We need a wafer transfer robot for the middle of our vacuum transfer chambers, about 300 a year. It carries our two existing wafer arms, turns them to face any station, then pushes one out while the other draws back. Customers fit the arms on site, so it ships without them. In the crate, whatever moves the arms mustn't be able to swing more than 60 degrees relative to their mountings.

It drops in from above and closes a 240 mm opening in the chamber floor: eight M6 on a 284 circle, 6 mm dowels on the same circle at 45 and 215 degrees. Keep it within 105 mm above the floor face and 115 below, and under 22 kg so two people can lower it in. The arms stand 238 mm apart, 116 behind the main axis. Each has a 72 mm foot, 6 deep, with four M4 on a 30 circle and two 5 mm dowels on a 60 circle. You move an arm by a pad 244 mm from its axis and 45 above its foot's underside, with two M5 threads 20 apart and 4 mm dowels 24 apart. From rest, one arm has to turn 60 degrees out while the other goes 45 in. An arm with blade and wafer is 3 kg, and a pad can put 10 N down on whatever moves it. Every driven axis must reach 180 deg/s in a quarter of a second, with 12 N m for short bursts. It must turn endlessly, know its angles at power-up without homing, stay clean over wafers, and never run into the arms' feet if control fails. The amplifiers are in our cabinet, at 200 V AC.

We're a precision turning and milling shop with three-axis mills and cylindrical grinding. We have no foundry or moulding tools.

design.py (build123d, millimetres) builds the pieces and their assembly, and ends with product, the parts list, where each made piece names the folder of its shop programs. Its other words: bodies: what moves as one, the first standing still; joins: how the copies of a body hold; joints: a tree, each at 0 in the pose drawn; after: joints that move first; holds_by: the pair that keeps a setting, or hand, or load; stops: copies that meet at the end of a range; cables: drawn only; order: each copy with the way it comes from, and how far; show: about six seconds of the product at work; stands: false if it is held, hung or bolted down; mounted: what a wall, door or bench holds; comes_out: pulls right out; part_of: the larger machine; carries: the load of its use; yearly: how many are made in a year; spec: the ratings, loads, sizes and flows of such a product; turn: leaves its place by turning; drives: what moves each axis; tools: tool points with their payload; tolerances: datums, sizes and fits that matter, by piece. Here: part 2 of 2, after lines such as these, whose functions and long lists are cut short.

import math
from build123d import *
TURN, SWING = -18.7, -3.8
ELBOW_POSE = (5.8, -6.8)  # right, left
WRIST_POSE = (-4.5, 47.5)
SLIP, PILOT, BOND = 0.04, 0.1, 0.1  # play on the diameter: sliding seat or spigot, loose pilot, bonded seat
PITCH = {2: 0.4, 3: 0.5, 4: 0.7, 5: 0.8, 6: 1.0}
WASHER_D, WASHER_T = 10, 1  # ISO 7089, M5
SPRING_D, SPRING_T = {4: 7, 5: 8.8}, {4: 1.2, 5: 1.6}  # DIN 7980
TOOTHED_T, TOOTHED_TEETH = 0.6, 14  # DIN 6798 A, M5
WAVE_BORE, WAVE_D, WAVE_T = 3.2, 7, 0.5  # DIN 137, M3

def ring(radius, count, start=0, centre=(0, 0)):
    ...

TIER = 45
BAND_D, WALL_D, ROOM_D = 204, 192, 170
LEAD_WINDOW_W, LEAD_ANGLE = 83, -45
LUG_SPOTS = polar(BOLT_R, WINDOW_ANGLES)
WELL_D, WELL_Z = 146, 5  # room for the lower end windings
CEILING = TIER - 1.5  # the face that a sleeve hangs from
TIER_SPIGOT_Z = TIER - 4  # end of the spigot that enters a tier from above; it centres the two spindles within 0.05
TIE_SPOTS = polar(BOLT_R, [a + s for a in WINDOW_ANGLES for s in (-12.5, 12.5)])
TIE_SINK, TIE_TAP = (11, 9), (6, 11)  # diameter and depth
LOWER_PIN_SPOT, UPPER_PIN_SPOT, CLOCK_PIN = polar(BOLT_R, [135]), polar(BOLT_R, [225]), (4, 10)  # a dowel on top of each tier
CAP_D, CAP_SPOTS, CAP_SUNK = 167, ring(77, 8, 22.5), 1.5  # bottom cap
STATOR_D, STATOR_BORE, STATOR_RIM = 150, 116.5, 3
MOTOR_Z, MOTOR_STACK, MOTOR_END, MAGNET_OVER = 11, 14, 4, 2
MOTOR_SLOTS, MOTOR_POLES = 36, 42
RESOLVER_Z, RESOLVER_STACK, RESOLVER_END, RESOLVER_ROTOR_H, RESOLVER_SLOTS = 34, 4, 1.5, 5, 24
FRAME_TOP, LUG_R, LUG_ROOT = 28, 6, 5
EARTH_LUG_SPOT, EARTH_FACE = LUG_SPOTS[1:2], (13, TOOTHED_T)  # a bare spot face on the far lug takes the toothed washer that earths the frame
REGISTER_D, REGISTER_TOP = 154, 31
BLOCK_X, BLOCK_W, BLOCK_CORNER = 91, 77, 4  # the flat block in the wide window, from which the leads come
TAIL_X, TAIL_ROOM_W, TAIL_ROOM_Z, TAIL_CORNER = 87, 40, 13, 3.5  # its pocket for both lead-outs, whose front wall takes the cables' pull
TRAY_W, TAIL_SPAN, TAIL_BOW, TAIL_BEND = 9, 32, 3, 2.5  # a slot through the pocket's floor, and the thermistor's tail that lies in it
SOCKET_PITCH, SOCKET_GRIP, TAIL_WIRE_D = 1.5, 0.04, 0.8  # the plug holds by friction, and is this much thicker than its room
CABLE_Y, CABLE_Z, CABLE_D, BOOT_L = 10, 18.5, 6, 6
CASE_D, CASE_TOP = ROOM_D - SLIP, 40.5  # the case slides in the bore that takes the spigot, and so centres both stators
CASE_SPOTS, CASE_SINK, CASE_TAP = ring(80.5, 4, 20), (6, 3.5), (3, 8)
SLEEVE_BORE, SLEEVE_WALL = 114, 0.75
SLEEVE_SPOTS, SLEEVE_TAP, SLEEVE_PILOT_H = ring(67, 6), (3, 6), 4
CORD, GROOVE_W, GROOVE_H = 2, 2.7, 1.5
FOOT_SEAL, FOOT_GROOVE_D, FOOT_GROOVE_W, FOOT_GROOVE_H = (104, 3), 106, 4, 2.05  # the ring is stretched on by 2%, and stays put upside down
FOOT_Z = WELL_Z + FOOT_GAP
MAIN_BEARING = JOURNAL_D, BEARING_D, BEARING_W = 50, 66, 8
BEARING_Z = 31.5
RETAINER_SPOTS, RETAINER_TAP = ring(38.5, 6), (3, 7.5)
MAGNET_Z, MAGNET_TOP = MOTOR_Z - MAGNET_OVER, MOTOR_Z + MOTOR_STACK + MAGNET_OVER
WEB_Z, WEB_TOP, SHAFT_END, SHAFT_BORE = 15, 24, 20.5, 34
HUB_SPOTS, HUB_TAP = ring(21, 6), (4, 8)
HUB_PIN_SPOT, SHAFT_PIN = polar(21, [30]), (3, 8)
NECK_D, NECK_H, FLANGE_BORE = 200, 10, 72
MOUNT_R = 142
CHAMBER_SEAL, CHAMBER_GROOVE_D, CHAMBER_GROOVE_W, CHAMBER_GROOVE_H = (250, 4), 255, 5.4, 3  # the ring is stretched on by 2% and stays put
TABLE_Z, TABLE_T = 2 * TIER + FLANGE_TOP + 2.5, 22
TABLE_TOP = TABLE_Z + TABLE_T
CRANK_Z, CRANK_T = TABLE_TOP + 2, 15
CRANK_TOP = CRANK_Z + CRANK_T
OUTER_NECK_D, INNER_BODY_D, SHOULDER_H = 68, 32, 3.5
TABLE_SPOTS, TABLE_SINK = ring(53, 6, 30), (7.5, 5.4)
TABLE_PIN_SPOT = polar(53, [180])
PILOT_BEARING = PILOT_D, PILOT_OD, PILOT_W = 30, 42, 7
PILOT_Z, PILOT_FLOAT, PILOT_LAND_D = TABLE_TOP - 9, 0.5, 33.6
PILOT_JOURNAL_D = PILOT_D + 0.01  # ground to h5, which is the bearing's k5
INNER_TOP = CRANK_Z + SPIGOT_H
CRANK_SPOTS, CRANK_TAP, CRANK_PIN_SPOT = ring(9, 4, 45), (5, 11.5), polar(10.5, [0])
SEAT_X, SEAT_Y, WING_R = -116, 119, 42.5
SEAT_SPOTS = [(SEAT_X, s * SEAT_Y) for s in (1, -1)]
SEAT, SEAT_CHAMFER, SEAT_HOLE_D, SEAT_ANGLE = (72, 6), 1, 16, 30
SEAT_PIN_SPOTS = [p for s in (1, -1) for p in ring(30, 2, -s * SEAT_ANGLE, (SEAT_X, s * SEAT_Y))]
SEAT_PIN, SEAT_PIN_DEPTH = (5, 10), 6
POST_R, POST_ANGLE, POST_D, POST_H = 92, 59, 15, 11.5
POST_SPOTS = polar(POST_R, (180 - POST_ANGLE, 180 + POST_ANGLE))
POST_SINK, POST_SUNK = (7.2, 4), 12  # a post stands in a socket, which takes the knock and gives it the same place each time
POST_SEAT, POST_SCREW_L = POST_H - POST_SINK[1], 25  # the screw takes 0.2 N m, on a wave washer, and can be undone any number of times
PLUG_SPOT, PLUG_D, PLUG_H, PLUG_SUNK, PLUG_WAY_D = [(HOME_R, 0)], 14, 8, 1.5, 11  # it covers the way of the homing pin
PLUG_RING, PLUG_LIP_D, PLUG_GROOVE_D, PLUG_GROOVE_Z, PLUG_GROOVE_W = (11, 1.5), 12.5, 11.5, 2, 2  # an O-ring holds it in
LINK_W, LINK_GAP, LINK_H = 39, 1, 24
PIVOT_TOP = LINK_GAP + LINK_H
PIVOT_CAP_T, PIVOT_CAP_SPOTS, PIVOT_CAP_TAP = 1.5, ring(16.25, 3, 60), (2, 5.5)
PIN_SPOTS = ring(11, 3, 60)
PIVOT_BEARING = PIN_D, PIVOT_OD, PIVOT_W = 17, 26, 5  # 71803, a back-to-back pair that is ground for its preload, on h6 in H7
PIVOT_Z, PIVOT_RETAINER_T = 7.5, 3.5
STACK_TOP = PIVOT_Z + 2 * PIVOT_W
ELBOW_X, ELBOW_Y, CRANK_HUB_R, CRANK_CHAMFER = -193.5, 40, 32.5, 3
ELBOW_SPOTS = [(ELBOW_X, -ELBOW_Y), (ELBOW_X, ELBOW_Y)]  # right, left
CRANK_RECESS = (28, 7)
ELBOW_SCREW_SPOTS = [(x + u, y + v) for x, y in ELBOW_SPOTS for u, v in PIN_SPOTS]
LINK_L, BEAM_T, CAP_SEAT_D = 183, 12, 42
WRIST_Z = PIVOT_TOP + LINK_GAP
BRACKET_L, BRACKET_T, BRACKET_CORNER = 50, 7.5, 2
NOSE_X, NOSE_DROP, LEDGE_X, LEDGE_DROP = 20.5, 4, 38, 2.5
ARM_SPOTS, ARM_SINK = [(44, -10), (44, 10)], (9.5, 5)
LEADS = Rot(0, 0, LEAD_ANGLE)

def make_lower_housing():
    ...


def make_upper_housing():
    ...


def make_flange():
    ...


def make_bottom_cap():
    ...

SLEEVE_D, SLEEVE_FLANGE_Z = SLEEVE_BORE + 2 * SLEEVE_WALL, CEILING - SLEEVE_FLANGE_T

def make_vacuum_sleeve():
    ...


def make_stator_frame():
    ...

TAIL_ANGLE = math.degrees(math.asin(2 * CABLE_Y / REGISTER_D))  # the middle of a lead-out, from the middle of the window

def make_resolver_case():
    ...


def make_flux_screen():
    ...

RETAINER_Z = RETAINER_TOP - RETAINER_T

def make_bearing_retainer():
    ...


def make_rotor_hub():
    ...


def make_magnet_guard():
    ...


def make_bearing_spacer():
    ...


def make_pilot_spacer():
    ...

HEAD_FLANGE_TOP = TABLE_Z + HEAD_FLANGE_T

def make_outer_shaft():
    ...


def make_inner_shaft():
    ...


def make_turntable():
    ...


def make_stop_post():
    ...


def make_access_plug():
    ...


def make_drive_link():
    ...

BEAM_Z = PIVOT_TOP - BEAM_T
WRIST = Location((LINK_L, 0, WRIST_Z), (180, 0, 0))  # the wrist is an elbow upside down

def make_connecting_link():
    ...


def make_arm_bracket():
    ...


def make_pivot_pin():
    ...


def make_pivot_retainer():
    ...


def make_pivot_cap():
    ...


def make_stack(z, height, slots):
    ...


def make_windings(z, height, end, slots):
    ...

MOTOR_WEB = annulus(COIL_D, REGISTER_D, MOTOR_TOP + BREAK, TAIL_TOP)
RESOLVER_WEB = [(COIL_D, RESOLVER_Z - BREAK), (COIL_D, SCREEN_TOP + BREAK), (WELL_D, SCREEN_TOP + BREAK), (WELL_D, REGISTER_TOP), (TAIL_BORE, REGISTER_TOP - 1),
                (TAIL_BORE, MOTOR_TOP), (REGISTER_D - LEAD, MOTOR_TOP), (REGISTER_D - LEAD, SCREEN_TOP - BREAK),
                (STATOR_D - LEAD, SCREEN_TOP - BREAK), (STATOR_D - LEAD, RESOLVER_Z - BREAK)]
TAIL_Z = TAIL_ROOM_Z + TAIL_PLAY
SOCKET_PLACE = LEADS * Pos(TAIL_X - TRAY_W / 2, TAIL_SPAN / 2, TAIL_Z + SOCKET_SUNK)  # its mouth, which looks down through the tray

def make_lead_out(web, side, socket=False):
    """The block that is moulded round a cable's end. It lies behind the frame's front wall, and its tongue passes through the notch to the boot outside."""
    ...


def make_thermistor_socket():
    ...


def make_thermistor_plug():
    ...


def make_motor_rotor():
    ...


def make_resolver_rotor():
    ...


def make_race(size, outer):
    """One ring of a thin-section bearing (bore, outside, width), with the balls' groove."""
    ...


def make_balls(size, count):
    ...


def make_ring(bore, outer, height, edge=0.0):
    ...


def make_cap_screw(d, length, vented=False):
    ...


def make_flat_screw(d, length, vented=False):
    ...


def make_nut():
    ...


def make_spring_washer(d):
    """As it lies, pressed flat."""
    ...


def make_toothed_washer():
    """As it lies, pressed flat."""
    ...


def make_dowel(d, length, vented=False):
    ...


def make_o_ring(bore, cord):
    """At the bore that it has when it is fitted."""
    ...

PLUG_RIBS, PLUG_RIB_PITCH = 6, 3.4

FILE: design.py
PLUG_RELIEF, PLUG_PANEL, PLUG_EAR_ROOT = 0.4, (7, 10), 1.5  # depth of steps and panels, a sunk panel, and the land beside the shroud


def make_plug(shroud, body, collar, poles, pitch, ears=0.0):
    """A tab housing that mates toward +x; its collar's face is at x = 0. shroud and body: (width, height, length); collar: (width, height)."""
    front, skirt, wall = shroud[2], 9, 1.3
    with BuildPart() as plug:
        for (width, height), x0, x1 in ((body[:2], -body[2], 0), (shroud[:2], -skirt, front), (collar, -2.5, 0)):
            with BuildSketch(Plane.YZ.offset(x0)):
                RectangleRounded(width, height, 1)
            extrude(amount=x1 - x0)
        with BuildSketch(Plane.YZ.offset(front)):
            Rectangle(shroud[0] - 2 * wall, shroud[1] - 2 * wall)
        extrude(amount=wall - skirt - front, mode=Mode.SUBTRACT)
        with BuildSketch(Plane.YZ.offset(wall - skirt)):  # the tabs
            with GridLocations(pitch, pitch, *poles):
                Rectangle(0.6, 1.6)
        extrude(amount=skirt - wall)
        with Locations((front, shroud[0] / 2 - wall, shroud[1] / 2 - wall)):  # the key
            Box(skirt + front, 1.2, 1.2, align=Align.MAX)
        if ears:
            with BuildSketch(Plane.YZ):
                with GridLocations(ears, 1, 2, 1):
                    Circle(1.9)
                    SlotOverall(6, 0.8, rotation=90)
            extrude(amount=-2.5, mode=Mode.SUBTRACT)
            with BuildSketch(Plane.YZ):  # the ears stand back from the collar's face
                Rectangle(*collar)
                Rectangle(shroud[0] + 2 * PLUG_EAR_ROOT, collar[1], mode=Mode.SUBTRACT)
            extrude(amount=-PLUG_RELIEF, mode=Mode.SUBTRACT)
            with BuildSketch(Plane.YZ.offset(-body[2])):  # a rib along each corner of the body
                with GridLocations(body[0] - wall, 1, 2, 1):
                    Rectangle(wall, body[1] + 2 * PLUG_RELIEF)
            extrude(amount=body[2] - skirt)
        else:
            with Locations(*[(-(body[2] + skirt) / 2, -s * body[0] / 5, s * body[1] / 2) for s in (1, -1)]):  # a sunk panel on each wide face
                Box(*PLUG_PANEL[::-1], 2 * PLUG_RELIEF, mode=Mode.SUBTRACT)
            with Locations((-skirt, 0, 0)), GridLocations(1, PLUG_RIB_PITCH, 1, PLUG_RIBS), Locations((0, 0, shroud[1] / 2), (0, 0, -shroud[1] / 2)):
                Box(skirt - 2.5, 0.5, 0.8, align=(Align.MIN, Align.CENTER, Align.CENTER), mode=Mode.SUBTRACT)  # between the grip's ribs
            for side in (0, 180):  # a latch ramp on each end
                with BuildSketch(Plane.XY.rotated((side, 0, 0))):
                    Polygon((front, shroud[0] / 2), (-2.5, collar[0] / 2 + 1), (-2.5, shroud[0] / 2), align=None)
                extrude(amount=shroud[1] / 6, both=True)
    return plug.part


POWER_PITCH, SIGNAL_PITCH = 5.08, 3.81  # TE Dynamic D-3200 and D-3100
PLUGS = {  # shroud, body, collar, poles, pitch, ears; true pitches, but without the contacts' cavities
    "Swing power plug": ((30, 10, 2), (22, 8, 26), (47, 12), (4, 1), POWER_PITCH, 38),
    "Turn power plug": ((24, 10, 2), (20, 8, 26), (25, 11), (4, 1), POWER_PITCH),
    "Swing signal plug": ((30, 15, 4), (21, 13, 27), (48, 18), (5, 2), SIGNAL_PITCH, 39),
    "Turn signal plug": ((26, 15, 4), (21, 15, 32), (28, 18), (4, 2), SIGNAL_PITCH)}

# ---------------------------------------------------------------- places

TIERS = [Pos(0, 0, 0), Pos(0, 0, TIER)]  # lower: swing; upper: turn
FLIP = Rot(180, 0, 0)
TABLE, CRANK = Rot(0, 0, TURN), Rot(0, 0, TURN + SWING)
ROTORS = [CRANK, TABLE * TIERS[1]]
LINKS = [CRANK * Pos(x, y, CRANK_TOP) * Rot(0, 0, a) for (x, y), a in zip(ELBOW_SPOTS, ELBOW_POSE)]
BRACKETS = [link * Pos(LINK_L, 0, WRIST_Z) * Rot(0, 0, a) for link, a in zip(LINKS, WRIST_POSE)]
PINS = [CRANK * Pos(x, y, CRANK_TOP) for x, y in ELBOW_SPOTS] + [bracket * FLIP for bracket in BRACKETS]  # elbows, then wrists
BOSSES = LINKS + [link * WRIST for link in LINKS]
MAIN_SEATS = [Pos(0, 0, BEARING_Z + BEARING_W) * FLIP, Pos(0, 0, BEARING_Z + BEARING_W)]
PIVOT_SEATS = [Pos(0, 0, PIVOT_Z + PIVOT_W) * FLIP, Pos(0, 0, PIVOT_Z + PIVOT_W)]


def lying(x, y, z, yaw, pitch, roll):
    return Pos(x, y, z) * Rot(0, 0, yaw) * Rot(0, pitch, 0) * Rot(roll, 0, 0)


PLUG_PLACES = {"Swing power plug": lying(-62, -272, 21.9, -135, -27, -51.5), "Turn power plug": lying(-33, -227, 12, -182, 48, 63),
               "Swing signal plug": lying(-92, -235, 9.2, -164, -4.5, 0), "Turn signal plug": lying(-41, -297, 9, -145, 5, 0)}


def each(part, frames, z=0.0, spots=((0, 0),), turned=Location()):
    """A copy of the part on each spot, in each frame."""
    return [frame * Pos(x, y, z) * turned * part for frame in frames for x, y in spots]


if __name__ == "__main__":
    base = TIERS[:1]
    main_seats = [tier * seat for tier in TIERS for seat in MAIN_SEATS]
    pivot_seats = [boss * seat for boss in BOSSES for seat in PIVOT_SEATS]
    flat_m3x8, washer = make_flat_screw(3, 8), make_ring(5.3, WASHER_D, WASHER_T)
    spring_m4, spring_m5 = make_spring_washer(4), make_spring_washer(5)
    clock_pin, shaft_pin, half_pin = make_dowel(*CLOCK_PIN), make_dowel(*SHAFT_PIN, vented=True), SHAFT_PIN[1] / 2
    assembly = Compound(children=[
        Pos(0, 0, 2 * TIER) * make_flange(),  # Flange-1
        TIERS[1] * make_upper_housing(),  # Upper housing-1
        TIERS[0] * make_lower_housing(),  # Lower housing-1
        TIERS[0] * make_bottom_cap(),  # Bottom cap-1
        *each(make_vacuum_sleeve(), TIERS),  # Vacuum sleeve
        *each(make_stator_frame(), TIERS),  # Stator frame
        *each(make_resolver_case(), TIERS),  # Resolver case
        *each(make_flux_screen(), TIERS, REGISTER_TOP, turned=Rot(0, 0, LEAD_ANGLE + TAIL_ANGLE)),  # Flux screen
        *each(make_bearing_retainer(), TIERS),  # Bearing retainer
        *each(make_stack(MOTOR_Z, MOTOR_STACK, MOTOR_SLOTS), TIERS),  # Motor stator
        *each(make_windings(MOTOR_Z, MOTOR_STACK, MOTOR_END, MOTOR_SLOTS), TIERS),  # Motor windings
        *each(make_lead_out(MOTOR_WEB, -1), TIERS),  # Motor lead-out
        *each(make_motor_rotor(), ROTORS),  # Motor rotor
        *each(make_stack(RESOLVER_Z, RESOLVER_STACK, RESOLVER_SLOTS), TIERS),  # Resolver stator
        *each(make_windings(RESOLVER_Z, RESOLVER_STACK, RESOLVER_END, RESOLVER_SLOTS), TIERS),  # Resolver windings
        *each(make_lead_out(RESOLVER_WEB, 1, socket=True), TIERS),  # Resolver lead-out
        *each(make_thermistor_socket(), TIERS, turned=SOCKET_PLACE),  # Thermistor socket
        *each(make_thermistor_plug(), TIERS, turned=SOCKET_PLACE),  # Thermistor plug
        *each(make_resolver_rotor(), ROTORS),  # Resolver rotor
        *each(make_rotor_hub(), ROTORS),  # Rotor hub
        *each(make_magnet_guard(), ROTORS, MAGNET_Z),  # Magnet guard
        *each(make_bearing_spacer(), ROTORS),  # Bearing spacer
        *each(make_race(MAIN_BEARING, True), main_seats),  # Main bearing outer ring
        *each(make_balls(MAIN_BEARING, 26), main_seats),  # Main bearing balls
        *each(make_race(MAIN_BEARING, False), main_seats),  # Main bearing inner ring
        TABLE * make_outer_shaft(),  # Outer shaft-1
        CRANK * make_inner_shaft(),  # Inner shaft-1
        Pos(0, 0, PILOT_Z) * make_race(PILOT_BEARING, True),  # Pilot bearing outer ring-1
        Pos(0, 0, PILOT_Z) * make_balls(PILOT_BEARING, 20),  # Pilot bearing balls-1
        Pos(0, 0, PILOT_Z) * make_race(PILOT_BEARING, False),  # Pilot bearing inner ring-1
        Pos(0, 0, PILOT_Z + PILOT_W) * make_pilot_spacer(),  # Pilot spacer-1
        TABLE * Pos(0, 0, TABLE_Z) * make_turntable(),  # Turntable-1
        *each(make_stop_post(), [TABLE], TABLE_TOP, POST_SPOTS),  # Stop post
        *each(make_access_plug(), [TABLE], TABLE_TOP - PLUG_SUNK - PLUG_H, PLUG_SPOT),  # Access plug
        CRANK * Pos(0, 0, CRANK_Z) * make_drive_link(),  # Drive link-1
        *each(make_connecting_link(), LINKS),  # Connecting link
        *each(make_arm_bracket(), BRACKETS),  # Arm bracket
        *each(make_pivot_pin(), PINS),  # Pivot pin
        *each(make_pivot_retainer(), PINS, STACK_TOP),  # Pivot retainer
        *each(make_pivot_cap(), BOSSES),  # Pivot cap
        *each(make_race(PIVOT_BEARING, True), pivot_seats),  # Pivot bearing outer ring
        *each(make_balls(PIVOT_BEARING, 18), pivot_seats),  # Pivot bearing balls
        *each(make_race(PIVOT_BEARING, False), pivot_seats),  # Pivot bearing inner ring
        *each(make_o_ring(SLEEVE_BORE, CORD), TIERS, CEILING - GROOVE_H / 2),  # Sleeve O-ring
        *each(make_o_ring(FOOT_GROOVE_D, FOOT_SEAL[1]), TIERS, (WELL_Z - FOOT_GROOVE_H + FOOT_Z) / 2),  # Foot O-ring
        *each(make_o_ring(*PLUG_RING), [TABLE], TABLE_TOP - PLUG_SUNK - PLUG_H + PLUG_GROOVE_Z + PLUG_GROOVE_W / 2, PLUG_SPOT),  # Plug O-ring
        Pos(0, 0, 2 * TIER + NECK_H + CHAMBER_GROOVE_H - CHAMBER_SEAL[1] / 2) * make_o_ring(CHAMBER_GROOVE_D, CHAMBER_SEAL[1]),  # Chamber O-ring-1
        *each(make_cap_screw(6, 90), base, TIE_SINK[1], TIE_SPOTS, FLIP),  # Tie bolt
        *each(flat_m3x8, base, CAP_SUNK, CAP_SPOTS, FLIP),  # Bottom cap screw
        *each(flat_m3x8, TIERS, SLEEVE_FLANGE_Z, SLEEVE_SPOTS, FLIP),  # Sleeve screw
        *each(make_flat_screw(3, 12, vented=True), TIERS, RETAINER_Z, RETAINER_SPOTS, FLIP),  # Retainer screw
        *each(make_cap_screw(3, 16), TIERS, CASE_TOP - CASE_SINK[1], CASE_SPOTS),  # Case screw
        *each(make_toothed_washer(), TIERS, FRAME_TOP - TOOTHED_T, EARTH_LUG_SPOT),  # Earth washer
        *each(washer, TIERS, FRAME_TOP, LUG_SPOTS),  # Lug washer
        *each(washer, base, TIER - WASHER_T, LUG_SPOTS),  # Lug washer
        *each(spring_m5, base, FRAME_TOP + WASHER_T, LUG_SPOTS),  # Spring washer
        *each(spring_m5, base, TIER - WASHER_T - SPRING_T[5], LUG_SPOTS),  # Spring washer
        *each(make_cap_screw(5, 30), base, FRAME_TOP + WASHER_T + SPRING_T[5], LUG_SPOTS),  # Lug screw
        *each(make_cap_screw(5, 40), base, TIER - WASHER_T - SPRING_T[5], LUG_SPOTS, FLIP),  # Lug bolt
        *each(make_nut(), TIERS[1:], FRAME_TOP + WASHER_T, LUG_SPOTS),  # Lug nut
        *each(spring_m4, ROTORS, WEB_Z - SPRING_T[4], HUB_SPOTS),  # Hub washer
        *each(make_cap_screw(4, 12, vented=True), ROTORS, WEB_Z - SPRING_T[4], HUB_SPOTS, FLIP),  # Hub screw
        *each(spring_m4, [TABLE], TABLE_TOP - TABLE_SINK[1], TABLE_SPOTS),  # Turntable washer
        *each(make_cap_screw(4, 16), [TABLE], TABLE_TOP - TABLE_SINK[1] + SPRING_T[4], TABLE_SPOTS),  # Turntable screw
        *each(make_ring(WAVE_BORE, WAVE_D, WAVE_T), [TABLE], TABLE_TOP + POST_SEAT, POST_SPOTS),  # Post washer
        *each(make_cap_screw(3, POST_SCREW_L), [TABLE], TABLE_TOP + POST_SEAT + WAVE_T, POST_SPOTS),  # Post screw
        *each(spring_m5, [CRANK], CRANK_TOP - CRANK_RECESS[1], CRANK_SPOTS),  # Drive link washer
        *each(make_cap_screw(5, 16, vented=True), [CRANK], CRANK_TOP - CRANK_RECESS[1] + SPRING_T[5], CRANK_SPOTS),  # Drive link screw
        *each(make_flat_screw(3, 20), [CRANK], CRANK_Z, ELBOW_SCREW_SPOTS, FLIP),  # Elbow screw
        *each(make_flat_screw(3, 12), BRACKETS, BRACKET_T, PIN_SPOTS),  # Wrist screw
        *each(make_flat_screw(4, 10, vented=True), PINS, STACK_TOP + PIVOT_RETAINER_T),  # Preload screw
        *each(make_flat_screw(2, 8, vented=True), BOSSES, PIVOT_TOP, PIVOT_CAP_SPOTS),  # Pivot cap screw
        *[tier * Pos(*spot, TIER - CLOCK_PIN[1] / 2) * clock_pin for tier, spot in zip(TIERS, LOWER_PIN_SPOT + UPPER_PIN_SPOT)],  # Housing dowel
        *each(shaft_pin, ROTORS, SHAFT_END - half_pin, HUB_PIN_SPOT),  # Hub dowel
        *each(shaft_pin, [TABLE], HEAD_FLANGE_TOP - half_pin, TABLE_PIN_SPOT),  # Turntable dowel
        *each(shaft_pin, [CRANK], INNER_TOP - half_pin, CRANK_PIN_SPOT),  # Drive link dowel
        *each(make_dowel(*SEAT_PIN, vented=True), [TABLE], TABLE_TOP - SEAT[1] - SEAT_PIN_DEPTH, SEAT_PIN_SPOTS),  # Seat dowel
        PLUG_PLACES["Swing power plug"] * make_plug(*PLUGS["Swing power plug"]),  # Swing power plug-1
        PLUG_PLACES["Turn power plug"] * make_plug(*PLUGS["Turn power plug"]),  # Turn power plug-1
        PLUG_PLACES["Swing signal plug"] * make_plug(*PLUGS["Swing signal plug"]),  # Swing signal plug-1
        PLUG_PLACES["Turn signal plug"] * make_plug(*PLUGS["Turn signal plug"]),  # Turn signal plug-1
    ])

# ---------------------------------------------------------------- product

UP, DOWN = [0, 0, 1], [0, 0, -1]
ALUMINIUM, STAINLESS, ACETAL = "aluminium 6061-T6", "stainless steel 304", "acetal (POM)"
MOTOR = "frameless torque motor 150 x 14, bore 98, 2.25 mm gap, 4 N m, 12 N m peak, 200 V 1.2 A, with thermistor on a tail"
RESOLVER = "frameless reluctance resolver 150 x 4, bore 98, absolute: 1 speed and 21 speed, half bridges, 7 V, screened lead, with thermistor socket"
MAIN = "thin section bearing 50 x 66 x 8, angular, matched back to back, stainless, vacuum grease, 5 kN"
PIVOT = "angular contact ball bearing 71803, 17 x 26 x 5, 25 deg, matched back to back for 100 N preload, stainless, vacuum grease"
PILOT_UNIT = "thin section bearing 30 x 42 x 7, radial, C3, stainless, vacuum grease, 2.9 kN"
SPRING_M4, SPRING_M5 = (f"spring lock washer M{d}, DIN 7980, square section, {d + 0.1} x {SPRING_D[d]} x {SPRING_T[d]}" for d in (4, 5))
LOCKED = "with PCTFE locking pellet"
STATOR_UNIT = ("Motor stator", "Motor windings", "Motor lead-out")
RESOLVER_UNIT = ("Resolver stator", "Resolver windings", "Resolver lead-out", "Thermistor socket")
MAIN_UNIT = ("Main bearing outer ring", "Main bearing balls", "Main bearing inner ring")
PIVOT_UNIT = ("Pivot bearing outer ring", "Pivot bearing balls", "Pivot bearing inner ring")


def made(material, finish, *names):
    return {name: {"folder": name.lower().replace(" ", "_"), "material": material, "finish": finish} for name in names}


def unit(name, material, finish, grams):
    return {"bought": name, "material": material, "finish": finish, "grams": grams}


def one(k, *names):
    return [f"{name}-{k}" for name in names]


def lot(name, count, k=1):
    """The k-th set of count copies."""
    return [f"{name}-{(k - 1) * count + i + 1}" for i in range(count)]


def put(copies, way, travel=30):
    return {"put": copies, "from": way, "travel": travel}


def xyz(place):
    return [round(v, 3) for v in place.position]


def rotor_set(k):
    return (one(k, "Rotor hub", "Motor rotor", "Magnet guard", "Resolver rotor", "Bearing spacer", "Hub dowel")
            + lot("Hub washer", 6, k) + lot("Hub screw", 6, k) + lot("Main bearing inner ring", 2, k))


def pin_set(k):
    return one(k, "Pivot pin", "Pivot retainer", "Preload screw") + lot("Pivot bearing inner ring", 2, k)


def boss_set(k):
    return one(k, "Pivot cap") + lot("Pivot cap screw", 3, k) + lot("Pivot bearing outer ring", 2, k) + lot("Pivot bearing balls", 2, k)


def spindle_steps(k, shaft, dowel):
    """Bearings, shaft, rotor and sleeve of tier k, built onto the piece above that tier. The dowels are pressed into the bare shaft.
    A pad of the stand holds the shaft in by its top end until its hub is screwed on."""
    return [put(one(2 * k, *MAIN_UNIT), DOWN), put(one(2 * k - 1, *MAIN_UNIT), DOWN),
            put(one(k, "Bearing retainer"), DOWN), put(lot("Retainer screw", 6, k), DOWN),
            {"group": f"shaft {k}", "steps": [{"put": [shaft]}, put(one(k, "Hub dowel"), DOWN), put([dowel], UP)]},
            put([f"@shaft {k}"], UP, 80), put(one(k, "Bearing spacer"), DOWN),
            {"group": f"rotor {k}", "steps": [{"put": one(k, "Rotor hub")}, put(one(k, "Motor rotor"), DOWN),
                                              put(one(k, "Magnet guard"), DOWN), put(one(k, "Resolver rotor"), UP)]},
            put([f"@rotor {k}"], DOWN), put(lot("Hub washer", 6, k), DOWN), put(lot("Hub screw", 6, k), DOWN),
            put(one(k, "Sleeve O-ring"), DOWN, 45), put(one(k, "Vacuum sleeve"), DOWN, 45), put(lot("Sleeve screw", 6, k), DOWN, 45)]


def stator_steps(k, fastening, travel):
    """Motor and resolver stators of tier k, joined on the bench with the resolver case lying open, and lowered into their housing.
    The frame's underside is uppermost on the bench: the thermistor's tail stands out of the tray, and is plugged in there."""
    return [{"group": f"stator {k}", "steps": [
                {"put": one(k, "Resolver case")}, put(one(k, *RESOLVER_UNIT), DOWN), put(one(k, "Flux screen"), DOWN),
                {"group": f"motor {k}", "steps": [{"put": one(k, "Stator frame")}, put(one(k, *STATOR_UNIT), UP)]},
                put([f"@motor {k}"], DOWN), put(one(k, "Thermistor plug"), DOWN, 10), put(lot("Case screw", 4, k), UP)]},
            put([f"@stator {k}"], UP, travel), put(one(k, "Earth washer"), UP), put(lot("Lug washer", 4, k), UP), *fastening,
            put(one(k, "Housing dowel"), UP)]


def pivot_steps(k, cap_side, pin_side):
    return [put(one(2 * k - 1, *PIVOT_UNIT), cap_side), put(one(k, "Pivot pin"), pin_side),
            put(one(2 * k, *PIVOT_UNIT), cap_side), put(one(k, "Pivot retainer"), cap_side), put(one(k, "Preload screw"), cap_side),
            put(one(k, "Pivot cap"), cap_side), put(lot("Pivot cap screw", 3, k), cap_side)]


def link_steps(k):
    return [{"group": f"link {k}", "steps": [{"put": one(k, "Connecting link")}, *pivot_steps(k, UP, DOWN), *pivot_steps(k + 2, DOWN, UP),
                                             put(one(k, "Arm bracket"), UP), put(lot("Wrist screw", 3, k), UP)]},
            put([f"@link {k}"], UP, 45), put(lot("Elbow screw", 3, k), DOWN)]


def post_steps(k):
    return [put(one(k, "Stop post"), UP), put(one(k, "Post washer"), UP), put(one(k, "Post screw"), UP, 40)]


# Travel. The drive link's flanks meet the posts; a connecting link meets the other at its wrist or at its elbow;
# a bracket's nose meets the flank of its link
CRANK_FLANK = math.degrees(math.atan(ELBOW_Y / -ELBOW_X) - math.asin((CRANK_HUB_R - LINK_W / 2) / math.hypot(ELBOW_X, ELBOW_Y)))
POST_REACH = CRANK_FLANK + math.degrees(math.asin((CRANK_HUB_R + (POST_D - PILOT) / 2) / POST_R))  # from the link's middle to a post that it touches
# The working stroke: 87.4 degrees either way from the nose, where the posts stop the link 36 clear of both seats. The controller keeps inside them
WORK_MIDDLE, WORK_HALF = 180 - SWING, 180 - POST_ANGLE - POST_REACH
WORK_LIMIT = math.floor(WORK_HALF - 2)
# With the gate post out, the link turns from the fixed post's parked side round to its working side. The seats must be empty for this,
# and it is done by hand: the controller reads the swing from the resolvers, and gives neither motor torque until the link is between the working stops
SWING_RANGE = [round(POST_REACH - POST_ANGLE - SWING, 1), round(WORK_MIDDLE + WORK_HALF, 1)]
GATE_LIFT = 70  # clear of the brackets
GATE_OUT = {"gate screw": 360 * GATE_LIFT / PITCH[3], "gate post": GATE_LIFT}
ELBOW_OPEN = 270 - math.degrees(math.asin(LINK_W / (2 * ELBOW_Y)))
ELBOW_RANGES = [[round(-ELBOW_OPEN - ELBOW_POSE[0], 1), 0.2], [-0.2, round(ELBOW_OPEN - ELBOW_POSE[1], 1)]]
WRIST_HALF = round(180 - 2 * math.degrees(math.atan(LINK_W / 2 / NOSE_X)), 1)
WRIST_RANGES = [[round(s * WRIST_HALF - a, 1) for s in (-1, 1)] for a in WRIST_POSE]
SIDES = ("right", "left")
ARM_KG, BLADE_KG = 2, 1  # a wafer arm, and its blade with a 300 mm wafer
ARM_R = 240  # from a seat's axis to the wrist, with the bracket screwed square to its arm


def included(a, b, opposite):
    """The angle between the sides a and b of a triangle."""
    return math.degrees(math.acos((a * a + b * b - opposite * opposite) / (2 * a * b)))


def stroke(angle):
    """Swing, elbows and wrists with the drive link at that angle from the nose: each wrist runs on a circle about its arm's seat."""
    values = {"swing": round(WORK_MIDDLE + angle, 1)}
    for side, s, elbow, wrist in zip(SIDES, (1, -1), ELBOW_POSE, WRIST_POSE):
        span = Vector(-ELBOW_X, ELBOW_Y).rotate(Axis.Z, s * angle) - Vector(SEAT_X, SEAT_Y)
        heading = math.degrees(math.atan2(span.Y, span.X))
        values[f"{side} elbow"] = round(s * (heading - included(LINK_L, span.length, ARM_R)) - angle - elbow, 1)
        values[f"{side} wrist"] = round(s * (90 - included(ARM_R, LINK_L, span.length)) - wrist, 1)
    return values


def lead(d, finish, way):
    """A lead on the base, through each (point, direction)."""
    return {"d": d, "finish": finish, "through": [["base", [round(v, 1) for v in p], [round(v, 2) for v in w.normalized()]] for p, w in way]}


def cable(d, finish, start, points, end=None):
    """A lead through points on the base; start and end are (point, direction)."""
    spots = [Vector(p) for p in [start[0], *points, *([end[0]] if end else [])]]
    ways = [Vector(start[1])] + [(b - p).normalized() + (p - a).normalized() for a, p, b in zip(spots, spots[1:], spots[2:])]
    ways.append(Vector(end[1]) if end else spots[-1] - spots[-2])
    return lead(d, finish, zip(spots, ways))

def pigtail(tier, side, plug, jacket, cores, core_d, fan=()):
    """A jacketed cable from a lead-out, and its cores from the jacket's end into the back of the plug."""
    boot = Plane(TIERS[tier] * LEADS * Pos(BLOCK_X + BOOT_L, side * CABLE_Y, CABLE_Z))
    leads = [cable(CABLE_D, "black rubber", (boot.origin, boot.x_dir), jacket)]
    _, (_, _, length), _, (columns, rows), pitch, *_ = PLUGS[plug]
    across = Plane(jacket[-1], z_dir=Vector(jacket[-1]) - Vector(jacket[-2]))
    back = Plane(PLUG_PLACES[plug] * Pos(-length, 0, 0))
    for k, (colour, spot) in enumerate(zip(cores, ring((CABLE_D - core_d) / 2 - 0.5, len(cores)))):
        pole = back.from_local_coords((0, (k // rows - (columns - 1) / 2) * pitch, (k % rows - (rows - 1) / 2) * pitch))
        start = across.from_local_coords(spot)
        first, last = start - across.origin, pole - back.origin
        way = [Vector(p) + first + (last - first) * (i + 1) / (len(fan) + 1) for i, p in enumerate(fan)]
        leads.append(cable(core_d, f"{colour} plastic", (start, across.z_dir), way, (pole, back.x_dir)))
    return leads


def thermistor_wires(tier):
    """The tail from the underside of the motor's lead-out, along the tray in a slack bow, to its plug."""
    tray = Plane(TIERS[tier] * LEADS * Pos(TAIL_X - TRAY_W / 2, 0, TAIL_Z))
    end, run = TAIL_SPAN / 2, TAIL_SPAN / 2 - TAIL_BEND
    way = [((0, -end, 0), -tray.z_dir), ((0, -run, -TAIL_BEND), tray.y_dir), ((-TAIL_BOW, 0, -TAIL_BEND), tray.y_dir),
           ((0, run, -TAIL_BEND), tray.y_dir), ((0, end, 0), tray.z_dir)]
    return [lead(TAIL_WIRE_D, f"{colour} plastic", [(tray.from_local_coords(p) + tray.x_dir * s * SOCKET_PITCH / 2, w) for p, w in way])
            for colour, s in (("white", -1), ("grey", 1))]


POWER_CORES = ("red", "white", "black", "green")  # U, V, W, earth
# Excitation, 0 V, fine sine, fine cosine, coarse sine, coarse cosine, thermistor (to 0 V), the screen's drain wire
SIGNAL_CORES = ("red", "white", "brown", "orange", "blue", "purple", "grey", "black")

product = {
    "name": "Vacuum wafer transfer robot",
    "yearly": 300,
    "part_of": "vacuum transfer chamber with two wafer arms",
    "stands": False,
    "mounted": ["Flange-1"],
    "pieces": {
        **made(ALUMINIUM, "anodised aluminium", "Flange", "Turntable", "Drive link", "Connecting link", "Arm bracket"),
        **made(ALUMINIUM, "aluminium", "Upper housing", "Lower housing", "Bottom cap", "Rotor hub"),
        **made(ALUMINIUM, "black anodised", "Stator frame"),
        **made("mild steel S235", "zinc steel", "Resolver case"),
        **made("steel DC01", "zinc steel", "Flux screen"),
        **made(STAINLESS, "stainless steel", "Vacuum sleeve", "Magnet guard", "Bearing retainer", "Bearing spacer", "Pilot spacer",
               "Outer shaft", "Inner shaft", "Pivot pin", "Pivot retainer", "Pivot cap"),
        **made(ACETAL, "white plastic", "Stop post"),
        **made(ACETAL, "dark grey plastic", "Access plug"),
        "Motor stator": unit(MOTOR, "laminated silicon steel", "steel", 490),
        "Motor windings": unit(MOTOR, "copper, potted", "copper", 350),
        "Motor lead-out": unit(MOTOR, "epoxy", "black plastic", 6),
        "Motor rotor": unit(MOTOR, "steel ring with samarium-cobalt magnets", "nickel", 315),
        "Resolver stator": unit(RESOLVER, "laminated silicon steel", "steel", 150),
        "Resolver windings": unit(RESOLVER, "copper, potted", "copper", 70),
        "Resolver lead-out": unit(RESOLVER, "epoxy", "black plastic", 6),
        "Thermistor socket": unit(RESOLVER, "PA66", "white plastic", 0.1),
        "Thermistor plug": unit("JST ZH plug ZHR-2, 2 poles, keyed, 50 V 1 A", "PA66", "white plastic", 0.1),
        "Resolver rotor": unit(RESOLVER, "laminated silicon steel", "nickel", 60),
        "Main bearing outer ring": unit(MAIN, "stainless bearing steel", "ground steel", 29),
        "Main bearing balls": unit(MAIN, "steel balls in a stainless cage", "steel", 8),
        "Main bearing inner ring": unit(MAIN, "stainless bearing steel", "ground steel", 25),
        "Pilot bearing outer ring": unit(PILOT_UNIT, "stainless bearing steel", "ground steel", 13),
        "Pilot bearing balls": unit(PILOT_UNIT, "steel balls in a stainless cage", "steel", 3),
        "Pilot bearing inner ring": unit(PILOT_UNIT, "stainless bearing steel", "ground steel", 10),
        "Pivot bearing outer ring": unit(PIVOT, "stainless bearing steel", "ground steel", 4),
        "Pivot bearing balls": unit(PIVOT, "steel balls in a stainless cage", "steel", 1),
        "Pivot bearing inner ring": unit(PIVOT, "stainless bearing steel", "ground steel", 3),
        **{name: {"bought": f"ORING {size}", "material": "rubber FKM"} for name, size in
           {"Sleeve O-ring": "114x2", "Foot O-ring": "104x3", "Chamber O-ring": "250x4", "Plug O-ring": "11x1.5"}.items()},
        **{name: {"bought": standard, "material": STAINLESS, "finish": "stainless steel"} for name, standard in {
            "Tie bolt": "ISO4762 M6x90", "Bottom cap screw": "ISO10642 M3x8", "Sleeve screw": "ISO10642 M3x8", "Case screw": "ISO4762 M3x16",
            "Lug screw": "ISO4762 M5x30", "Lug bolt": "ISO4762 M5x40", "Lug nut": "ISO4032 M5", "Lug washer": "ISO7089 M5",
            "Earth washer": f"serrated lock washer M5, DIN 6798 A, 5.3 x {WASHER_D} x {TOOTHED_T}",
            "Spring washer": SPRING_M5, "Drive link washer": SPRING_M5, "Hub washer": SPRING_M4, "Turntable washer": SPRING_M4,
            "Hub screw": "ISO4762 M4x12 vented", "Turntable screw": "ISO4762 M4x16", "Drive link screw": "ISO4762 M5x16 vented",
            "Retainer screw": f"ISO10642 M3x12 vented, {LOCKED}", "Post screw": f"ISO4762 M3x{POST_SCREW_L}", "Post washer": "DIN137 M3",
            "Elbow screw": f"ISO10642 M3x20 {LOCKED}", "Wrist screw": f"ISO10642 M3x12 {LOCKED}",
            "Preload screw": f"ISO10642 M4x10 vented, {LOCKED}", "Pivot cap screw": f"ISO10642 M2x8 vented, {LOCKED}",
            "Housing dowel": "ISO2338 4x10", "Hub dowel": "ISO2338 3x8 vented", "Turntable dowel": "ISO2338 3x8 vented",
            "Drive link dowel": "ISO2338 3x8 vented", "Seat dowel": "ISO2338 5x10 vented"}.items()},
        "Swing power plug": unit("TE Dynamic D-3200 plug, 4 poles, panel mount, 600 V 15 A", "PBT", "black plastic", 8),
        "Turn power plug": unit("TE Dynamic D-3200 plug, 4 poles, free hanging, 600 V 15 A", "PBT", "black plastic", 7),
        "Swing signal plug": unit("TE Dynamic D-3100 plug, 10 poles, panel mount, 250 V 5 A", "PBT", "black plastic", 12),
        "Turn signal plug": unit("TE Dynamic D-3100 plug, 8 poles, free hanging, 250 V 5 A", "PBT", "black plastic", 11),
    },
    # The seats that centre the resolvers' stators, in the housings' H7 bores, and the pilot bearing's journal
    "tolerances": {
        **{name: {"features": [{"at": [(ROOM_D - SLIP) / 2, 0, (TIER_SPIGOT_Z - TIER) / 2], "size": "js7"}]} for name in ("Flange", "Upper housing")},
        "Resolver case": {"features": [{"at": xyz(LEADS * Pos(CASE_D / 2, 0, RESOLVER_Z)), "size": "js7"},
                                       {"at": xyz(LEADS * Pos((STATOR_D + SLIP) / 2, 0, RESOLVER_Z)), "size": "JS7"}]},
        "Inner shaft": {"features": [{"at": [PILOT_JOURNAL_D / 2, 0, PILOT_Z + PILOT_W / 2], "size": "h5"}]},
    },
    "bodies": {
        "base": ["Flange-1"],
        "turntable": (rotor_set(2) + one(1, "Outer shaft", "Turntable", "Turntable dowel", "Access plug", "Plug O-ring")
                      + one(1, "Pilot bearing outer ring", "Pilot bearing balls")
                      + lot("Turntable washer", 6) + lot("Turntable screw", 6) + one(1, "Stop post", "Post washer", "Post screw") + lot("Seat dowel", 4)),
        "gate post": ["Stop post-2"],
        "gate screw": one(2, "Post screw", "Post washer"),
        "drive link": (rotor_set(1) + one(1, "Inner shaft", "Drive link", "Drive link dowel", "Pilot spacer", "Pilot bearing inner ring")
                       + lot("Drive link washer", 4) + lot("Drive link screw", 4) + lot("Elbow screw", 6) + pin_set(1) + pin_set(2)),
        **{f"{side} link": one(k, "Connecting link") + boss_set(k) + boss_set(k + 2) for k, side in enumerate(SIDES, 1)},
        **{f"{side} bracket": one(k, "Arm bracket") + lot("Wrist screw", 3, k) + pin_set(k + 2) for k, side in enumerate(SIDES, 1)},
    },
    "joins": [
        *[one(k, *pair) + ["glue"] for k in (1, 2) for pair in (("Motor stator", "Stator frame"), ("Resolver stator", "Resolver case"),
          ("Motor lead-out", "Stator frame"), ("Resolver lead-out", "Stator frame"),
          ("Motor rotor", "Rotor hub"), ("Resolver rotor", "Rotor hub"), ("Magnet guard", "Motor rotor"))],
        *[[a, b, "press"] for a, b in (("Housing dowel-1", "Lower housing-1"), ("Housing dowel-2", "Upper housing-1"), ("Hub dowel-1", "Inner shaft-1"),
          ("Hub dowel-2", "Outer shaft-1"), ("Turntable dowel-1", "Outer shaft-1"), ("Drive link dowel-1", "Inner shaft-1"))],
        *[[pin, "Turntable-1", "press"] for pin in lot("Seat dowel", 4)],
        *[one(k, "Thermistor plug", "Thermistor socket") + ["press"] for k in (1, 2)],
        ["Plug O-ring-1", "Access plug-1", "press"], ["Plug O-ring-1", "Turntable-1", "press"], ["Chamber O-ring-1", "Flange-1", "press"],
    ],
    "joints": [
        {"name": "turn", "type": "hinge", "on": "base", "moves": "turntable", "at": [0, 0, TIER + BEARING_Z + BEARING_W], "axis": UP},
        # Both stators stand on the base: the swing is the lower motor's angle less the upper motor's
        {"name": "swing", "type": "hinge", "on": "turntable", "moves": "drive link", "at": [0, 0, PILOT_Z + PILOT_W / 2], "axis": UP, "range": SWING_RANGE,
         "after": GATE_OUT},
        # The gate post is unscrewed and lifted out with its screw, only to park the link or to bring it back
        {"name": "gate screw", "type": "screw", "on": "turntable", "moves": "gate screw", "at": xyz(TABLE * Pos(*POST_SPOTS[1], TABLE_TOP - POST_SUNK)),
         "axis": UP, "pitch": PITCH[3], "range": [0, GATE_OUT["gate screw"]], "comes_out": True},
        {"name": "gate post", "type": "slide", "on": "turntable", "moves": "gate post", "at": xyz(TABLE * Pos(*POST_SPOTS[1], TABLE_TOP - POST_SUNK / 2)),
         "axis": UP, "range": [0, GATE_LIFT], "comes_out": True, "holds_by": "hand", "after": {"gate screw": GATE_OUT["gate screw"]}},
        *[{"name": f"{side} elbow", "type": "hinge", "on": "drive link", "moves": f"{side} link", "at": xyz(link * Pos(0, 0, BEAM_Z)), "axis": UP,
           "range": travel, "holds_by": "load"} for side, link, travel in zip(SIDES, LINKS, ELBOW_RANGES)],
        *[{"name": f"{side} wrist", "type": "hinge", "on": f"{side} link", "moves": f"{side} bracket", "at": xyz(link * Pos(LINK_L, 0, BEAM_Z)), "axis": UP,
           "range": travel, "holds_by": "load", "after": {f"{side} elbow": clear}}
          for side, link, travel, clear in zip(SIDES, LINKS, WRIST_RANGES, (-45, 45))],
    ],
    "stops": [
        # The fixed post ends the whole travel both ways; the gate post, once it is back, ends the working stroke on the other side
        *[{"joint": "swing", "at": end, "between": ["Drive link-1", "Stop post-1"]} for end in SWING_RANGE],
        # Elbows and wrists have no made stops: at these ends the links just meet
        *[{"joint": f"{side} elbow", "at": end, "between": lot("Connecting link", 2)} for side, travel in zip(SIDES, ELBOW_RANGES) for end in travel],
        *[{"joint": f"{side} wrist", "at": end, "between": one(k, "Arm bracket", "Connecting link")}
          for k, (side, travel) in enumerate(zip(SIDES, WRIST_RANGES), 1) for end in travel],
    ],
    "drives": [
        {"joint": "turn", "by": one(2, "Motor stator", "Motor rotor"), "rated": 4, "peak": 12, "speed": 180, "brake": False},
        {"joint": "swing", "by": one(1, "Motor stator", "Motor rotor"), "rated": 4, "peak": 12, "speed": 180, "brake": False, "with": "turn"},
    ],
    "tools": [*[{"on": "Turntable-1", "at": xyz(TABLE * Pos(x, y, TABLE_TOP - SEAT[1])), "payload_kg": ARM_KG + BLADE_KG} for x, y in SEAT_SPOTS],
              *[{"on": f"Arm bracket-{k}", "at": xyz(place * Pos(ARM_SPOTS[0][0], 0, -NOSE_DROP)), "payload_kg": BLADE_KG}
                for k, place in enumerate(BRACKETS, 1)]],
    "carries": [{"on": ["Turntable-1"], "newtons": 2 * 10 * (ARM_KG + BLADE_KG)}],
    # Supply and control are in the tool's cabinet; the robot's wiring ends at its four plugs.
    #   Motor rail: 200 V AC three-phase from two servo amplifiers, each behind a 6 A breaker; 1.2 A rated and 3.6 A peak, on 0.75 mm2 cores.
    #   Resolver rail: 7 V at 10 kHz, 50 mA, from each amplifier's feedback input.
    #   Turn motor (upper tier): amplifier 1, by the turn power plug. Its resolver and thermistor: feedback input 1, by the turn signal plug.
    #   Swing motor (lower tier): amplifier 2, by the swing power plug. Its resolver and thermistor: feedback input 2, by the swing signal plug.
    #   Each thermistor's tail plugs into a socket in its resolver's lead-out, and so reaches the signal plug.
    #   Each resolver is absolute: the coarse pair tells which of the fine pair's 21 periods it is in. The zeros are set once, with the homing pin
    #   and at the fixed post, and over one whole turn the coarse angle must stay within 6 degrees of the fine one.
    #   The green cores earth the stators. The housings are bare metal, bolted together, and take their own earth strap at the M4 hole.
    #   Each frame is earthed to its housing by its bare underside, and by the toothed washer on its bare spot face through that lug's screw.
    #   The case's screws, in the frame's bare threads, earth the case and the flux screen that it clamps.
    #   There is no brake or fan. The tool's stop button and lid switch cut both amplifiers' torque.
    "cables": [
        *thermistor_wires(0), *thermistor_wires(1),
        *pigtail(1, -1, "Turn power plug", [(73, -98, 68), (73, -130, 80), (59, -158, 98), (45, -182, 108), (32, -204, 104), (20, -220, 93),
                                            (8, -236, 79), (0, -250, 65)], POWER_CORES, 2, [(-15, -252, 55)]),
        *pigtail(1, 1, "Turn signal plug", [(82, -82, 61), (80, -110, 52), (64, -138, 41), (36, -168, 33), (19, -198, 30), (16, -226, 29),
                                            (12, -250, 30)], SIGNAL_CORES, 1.2),
        *pigtail(0, -1, "Swing power plug", [(67, -92, 26), (63, -118, 43), (46, -146, 64), (10, -177, 82), (-20, -201, 86), (-44, -223, 83),
                                             (-56, -235, 69), (-57, -238, 44)], POWER_CORES, 2, [(-55, -241, 33), (-44, -245, 15)]),
        *pigtail(0, 1, "Swing signal plug", [(82, -86, 24), (71, -119, 35), (38, -151, 41), (14, -180, 32), (2, -200, 20), (-6, -216, 10),
                                             (-17, -230, 5)], SIGNAL_CORES, 1.2, [(-36, -238, 5)]),
    ],
    # The flange is held in a stand that turns over, so that each piece is laid in from above
    "order": [
        {"put": ["Flange-1"]},
        *spindle_steps(2, "Outer shaft-1", "Turntable dowel-1"),
        {"group": "upper tier", "steps": [
            {"put": ["Upper housing-1"]}, *spindle_steps(1, "Inner shaft-1", "Drive link dowel-1"), put(["Foot O-ring-2"], UP, 110),
            *stator_steps(2, [put(lot("Lug washer", 4, 3), DOWN), put(lot("Spring washer", 4, 2), DOWN), put(lot("Lug bolt", 4), DOWN, 50),
                              put(lot("Lug nut", 4), UP)], 110)]},
        put(["@upper tier"], DOWN, 110),
        {"group": "lower tier", "steps": [
            {"put": ["Lower housing-1"]}, *stator_steps(1, [put(lot("Spring washer", 4), UP), put(lot("Lug screw", 4), UP, 50)], 50)]},
        put(["@lower tier"], DOWN, 60), put(lot("Tie bolt", 8), DOWN, 110),
        # Both tiers are bolted fast before the stand turns over. An anvil, 30 across, reaches through the open bottom and the lower hub
        # to the inner shaft's end, and takes the force that presses the pilot bearing on by its inner ring
        put(one(1, "Pilot bearing outer ring", "Pilot bearing balls", "Pilot bearing inner ring"), UP),
        {"group": "cap", "steps": [{"put": ["Bottom cap-1"]}, put(["Foot O-ring-1"], UP)]},
        put(["@cap"], DOWN), put(lot("Bottom cap screw", 8), DOWN), put(["Chamber O-ring-1"], DOWN, 110),
        put(["Pilot spacer-1"], UP),
        {"group": "turntable", "steps": [{"put": ["Turntable-1"]}, put(lot("Seat dowel", 4), UP), *post_steps(1)]},
        put(["@turntable"], UP, 40), put(lot("Turntable washer", 6), UP), put(lot("Turntable screw", 6), UP),
        {"group": "plug", "steps": [{"put": ["Access plug-1"]}, put(["Plug O-ring-1"], DOWN)]}, put(["@plug"], UP),
        put(["Drive link-1"], UP), put(lot("Drive link washer", 4), UP), put(lot("Drive link screw", 4), UP),
        *link_steps(1), *link_steps(2),
        *post_steps(2),  # the gate goes in last, once the link has been zeroed on the working side and parked
        *[put([f"{name}-1"], UP, 60) for name in PLUGS],
    ],
    "show": [
        {"move": GATE_OUT, "seconds": 0.4},
        {"move": stroke(0), "seconds": 1.1},
        {"move": dict.fromkeys(GATE_OUT, 0), "seconds": 0.4},
        {"move": {"turn": 90}, "seconds": 0.7},
        {"move": stroke(WORK_LIMIT), "seconds": 0.7},
        {"move": stroke(0), "seconds": 0.7},
        {"move": {"turn": -45}, "seconds": 0.9},
        {"move": stroke(-WORK_LIMIT), "seconds": 0.7},
        {"move": stroke(0), "seconds": 0.7},
    ],
    "spec": {
        "grams": 18000,
        "volts": 200,
        "mates": [["Flange-1", f"PCD {2 * MOUNT_R}"]],
        "loads": [{"joint": "turn", "newton_metres": 12}, {"joint": "swing", "newton_metres": 12},
                  *[{"on": f"Arm bracket-{k}", "newtons": 10, "way": DOWN} for k in (1, 2)],
                  *[{"in": f"Vacuum sleeve-{k}", "bar": 1} for k in (1, 2)]],  # the air presses from outside
        # The chamber's pump empties both rotor rooms through the bearings and the gaps round the shafts
        "flows": [{"of": "air", "bar": 1, "in": [0, 0, MAGNET_Z], "out": [0, (OUTER_NECK_D + FLANGE_BORE) / 4, 2 * TIER + NECK_H]}],
    },
}
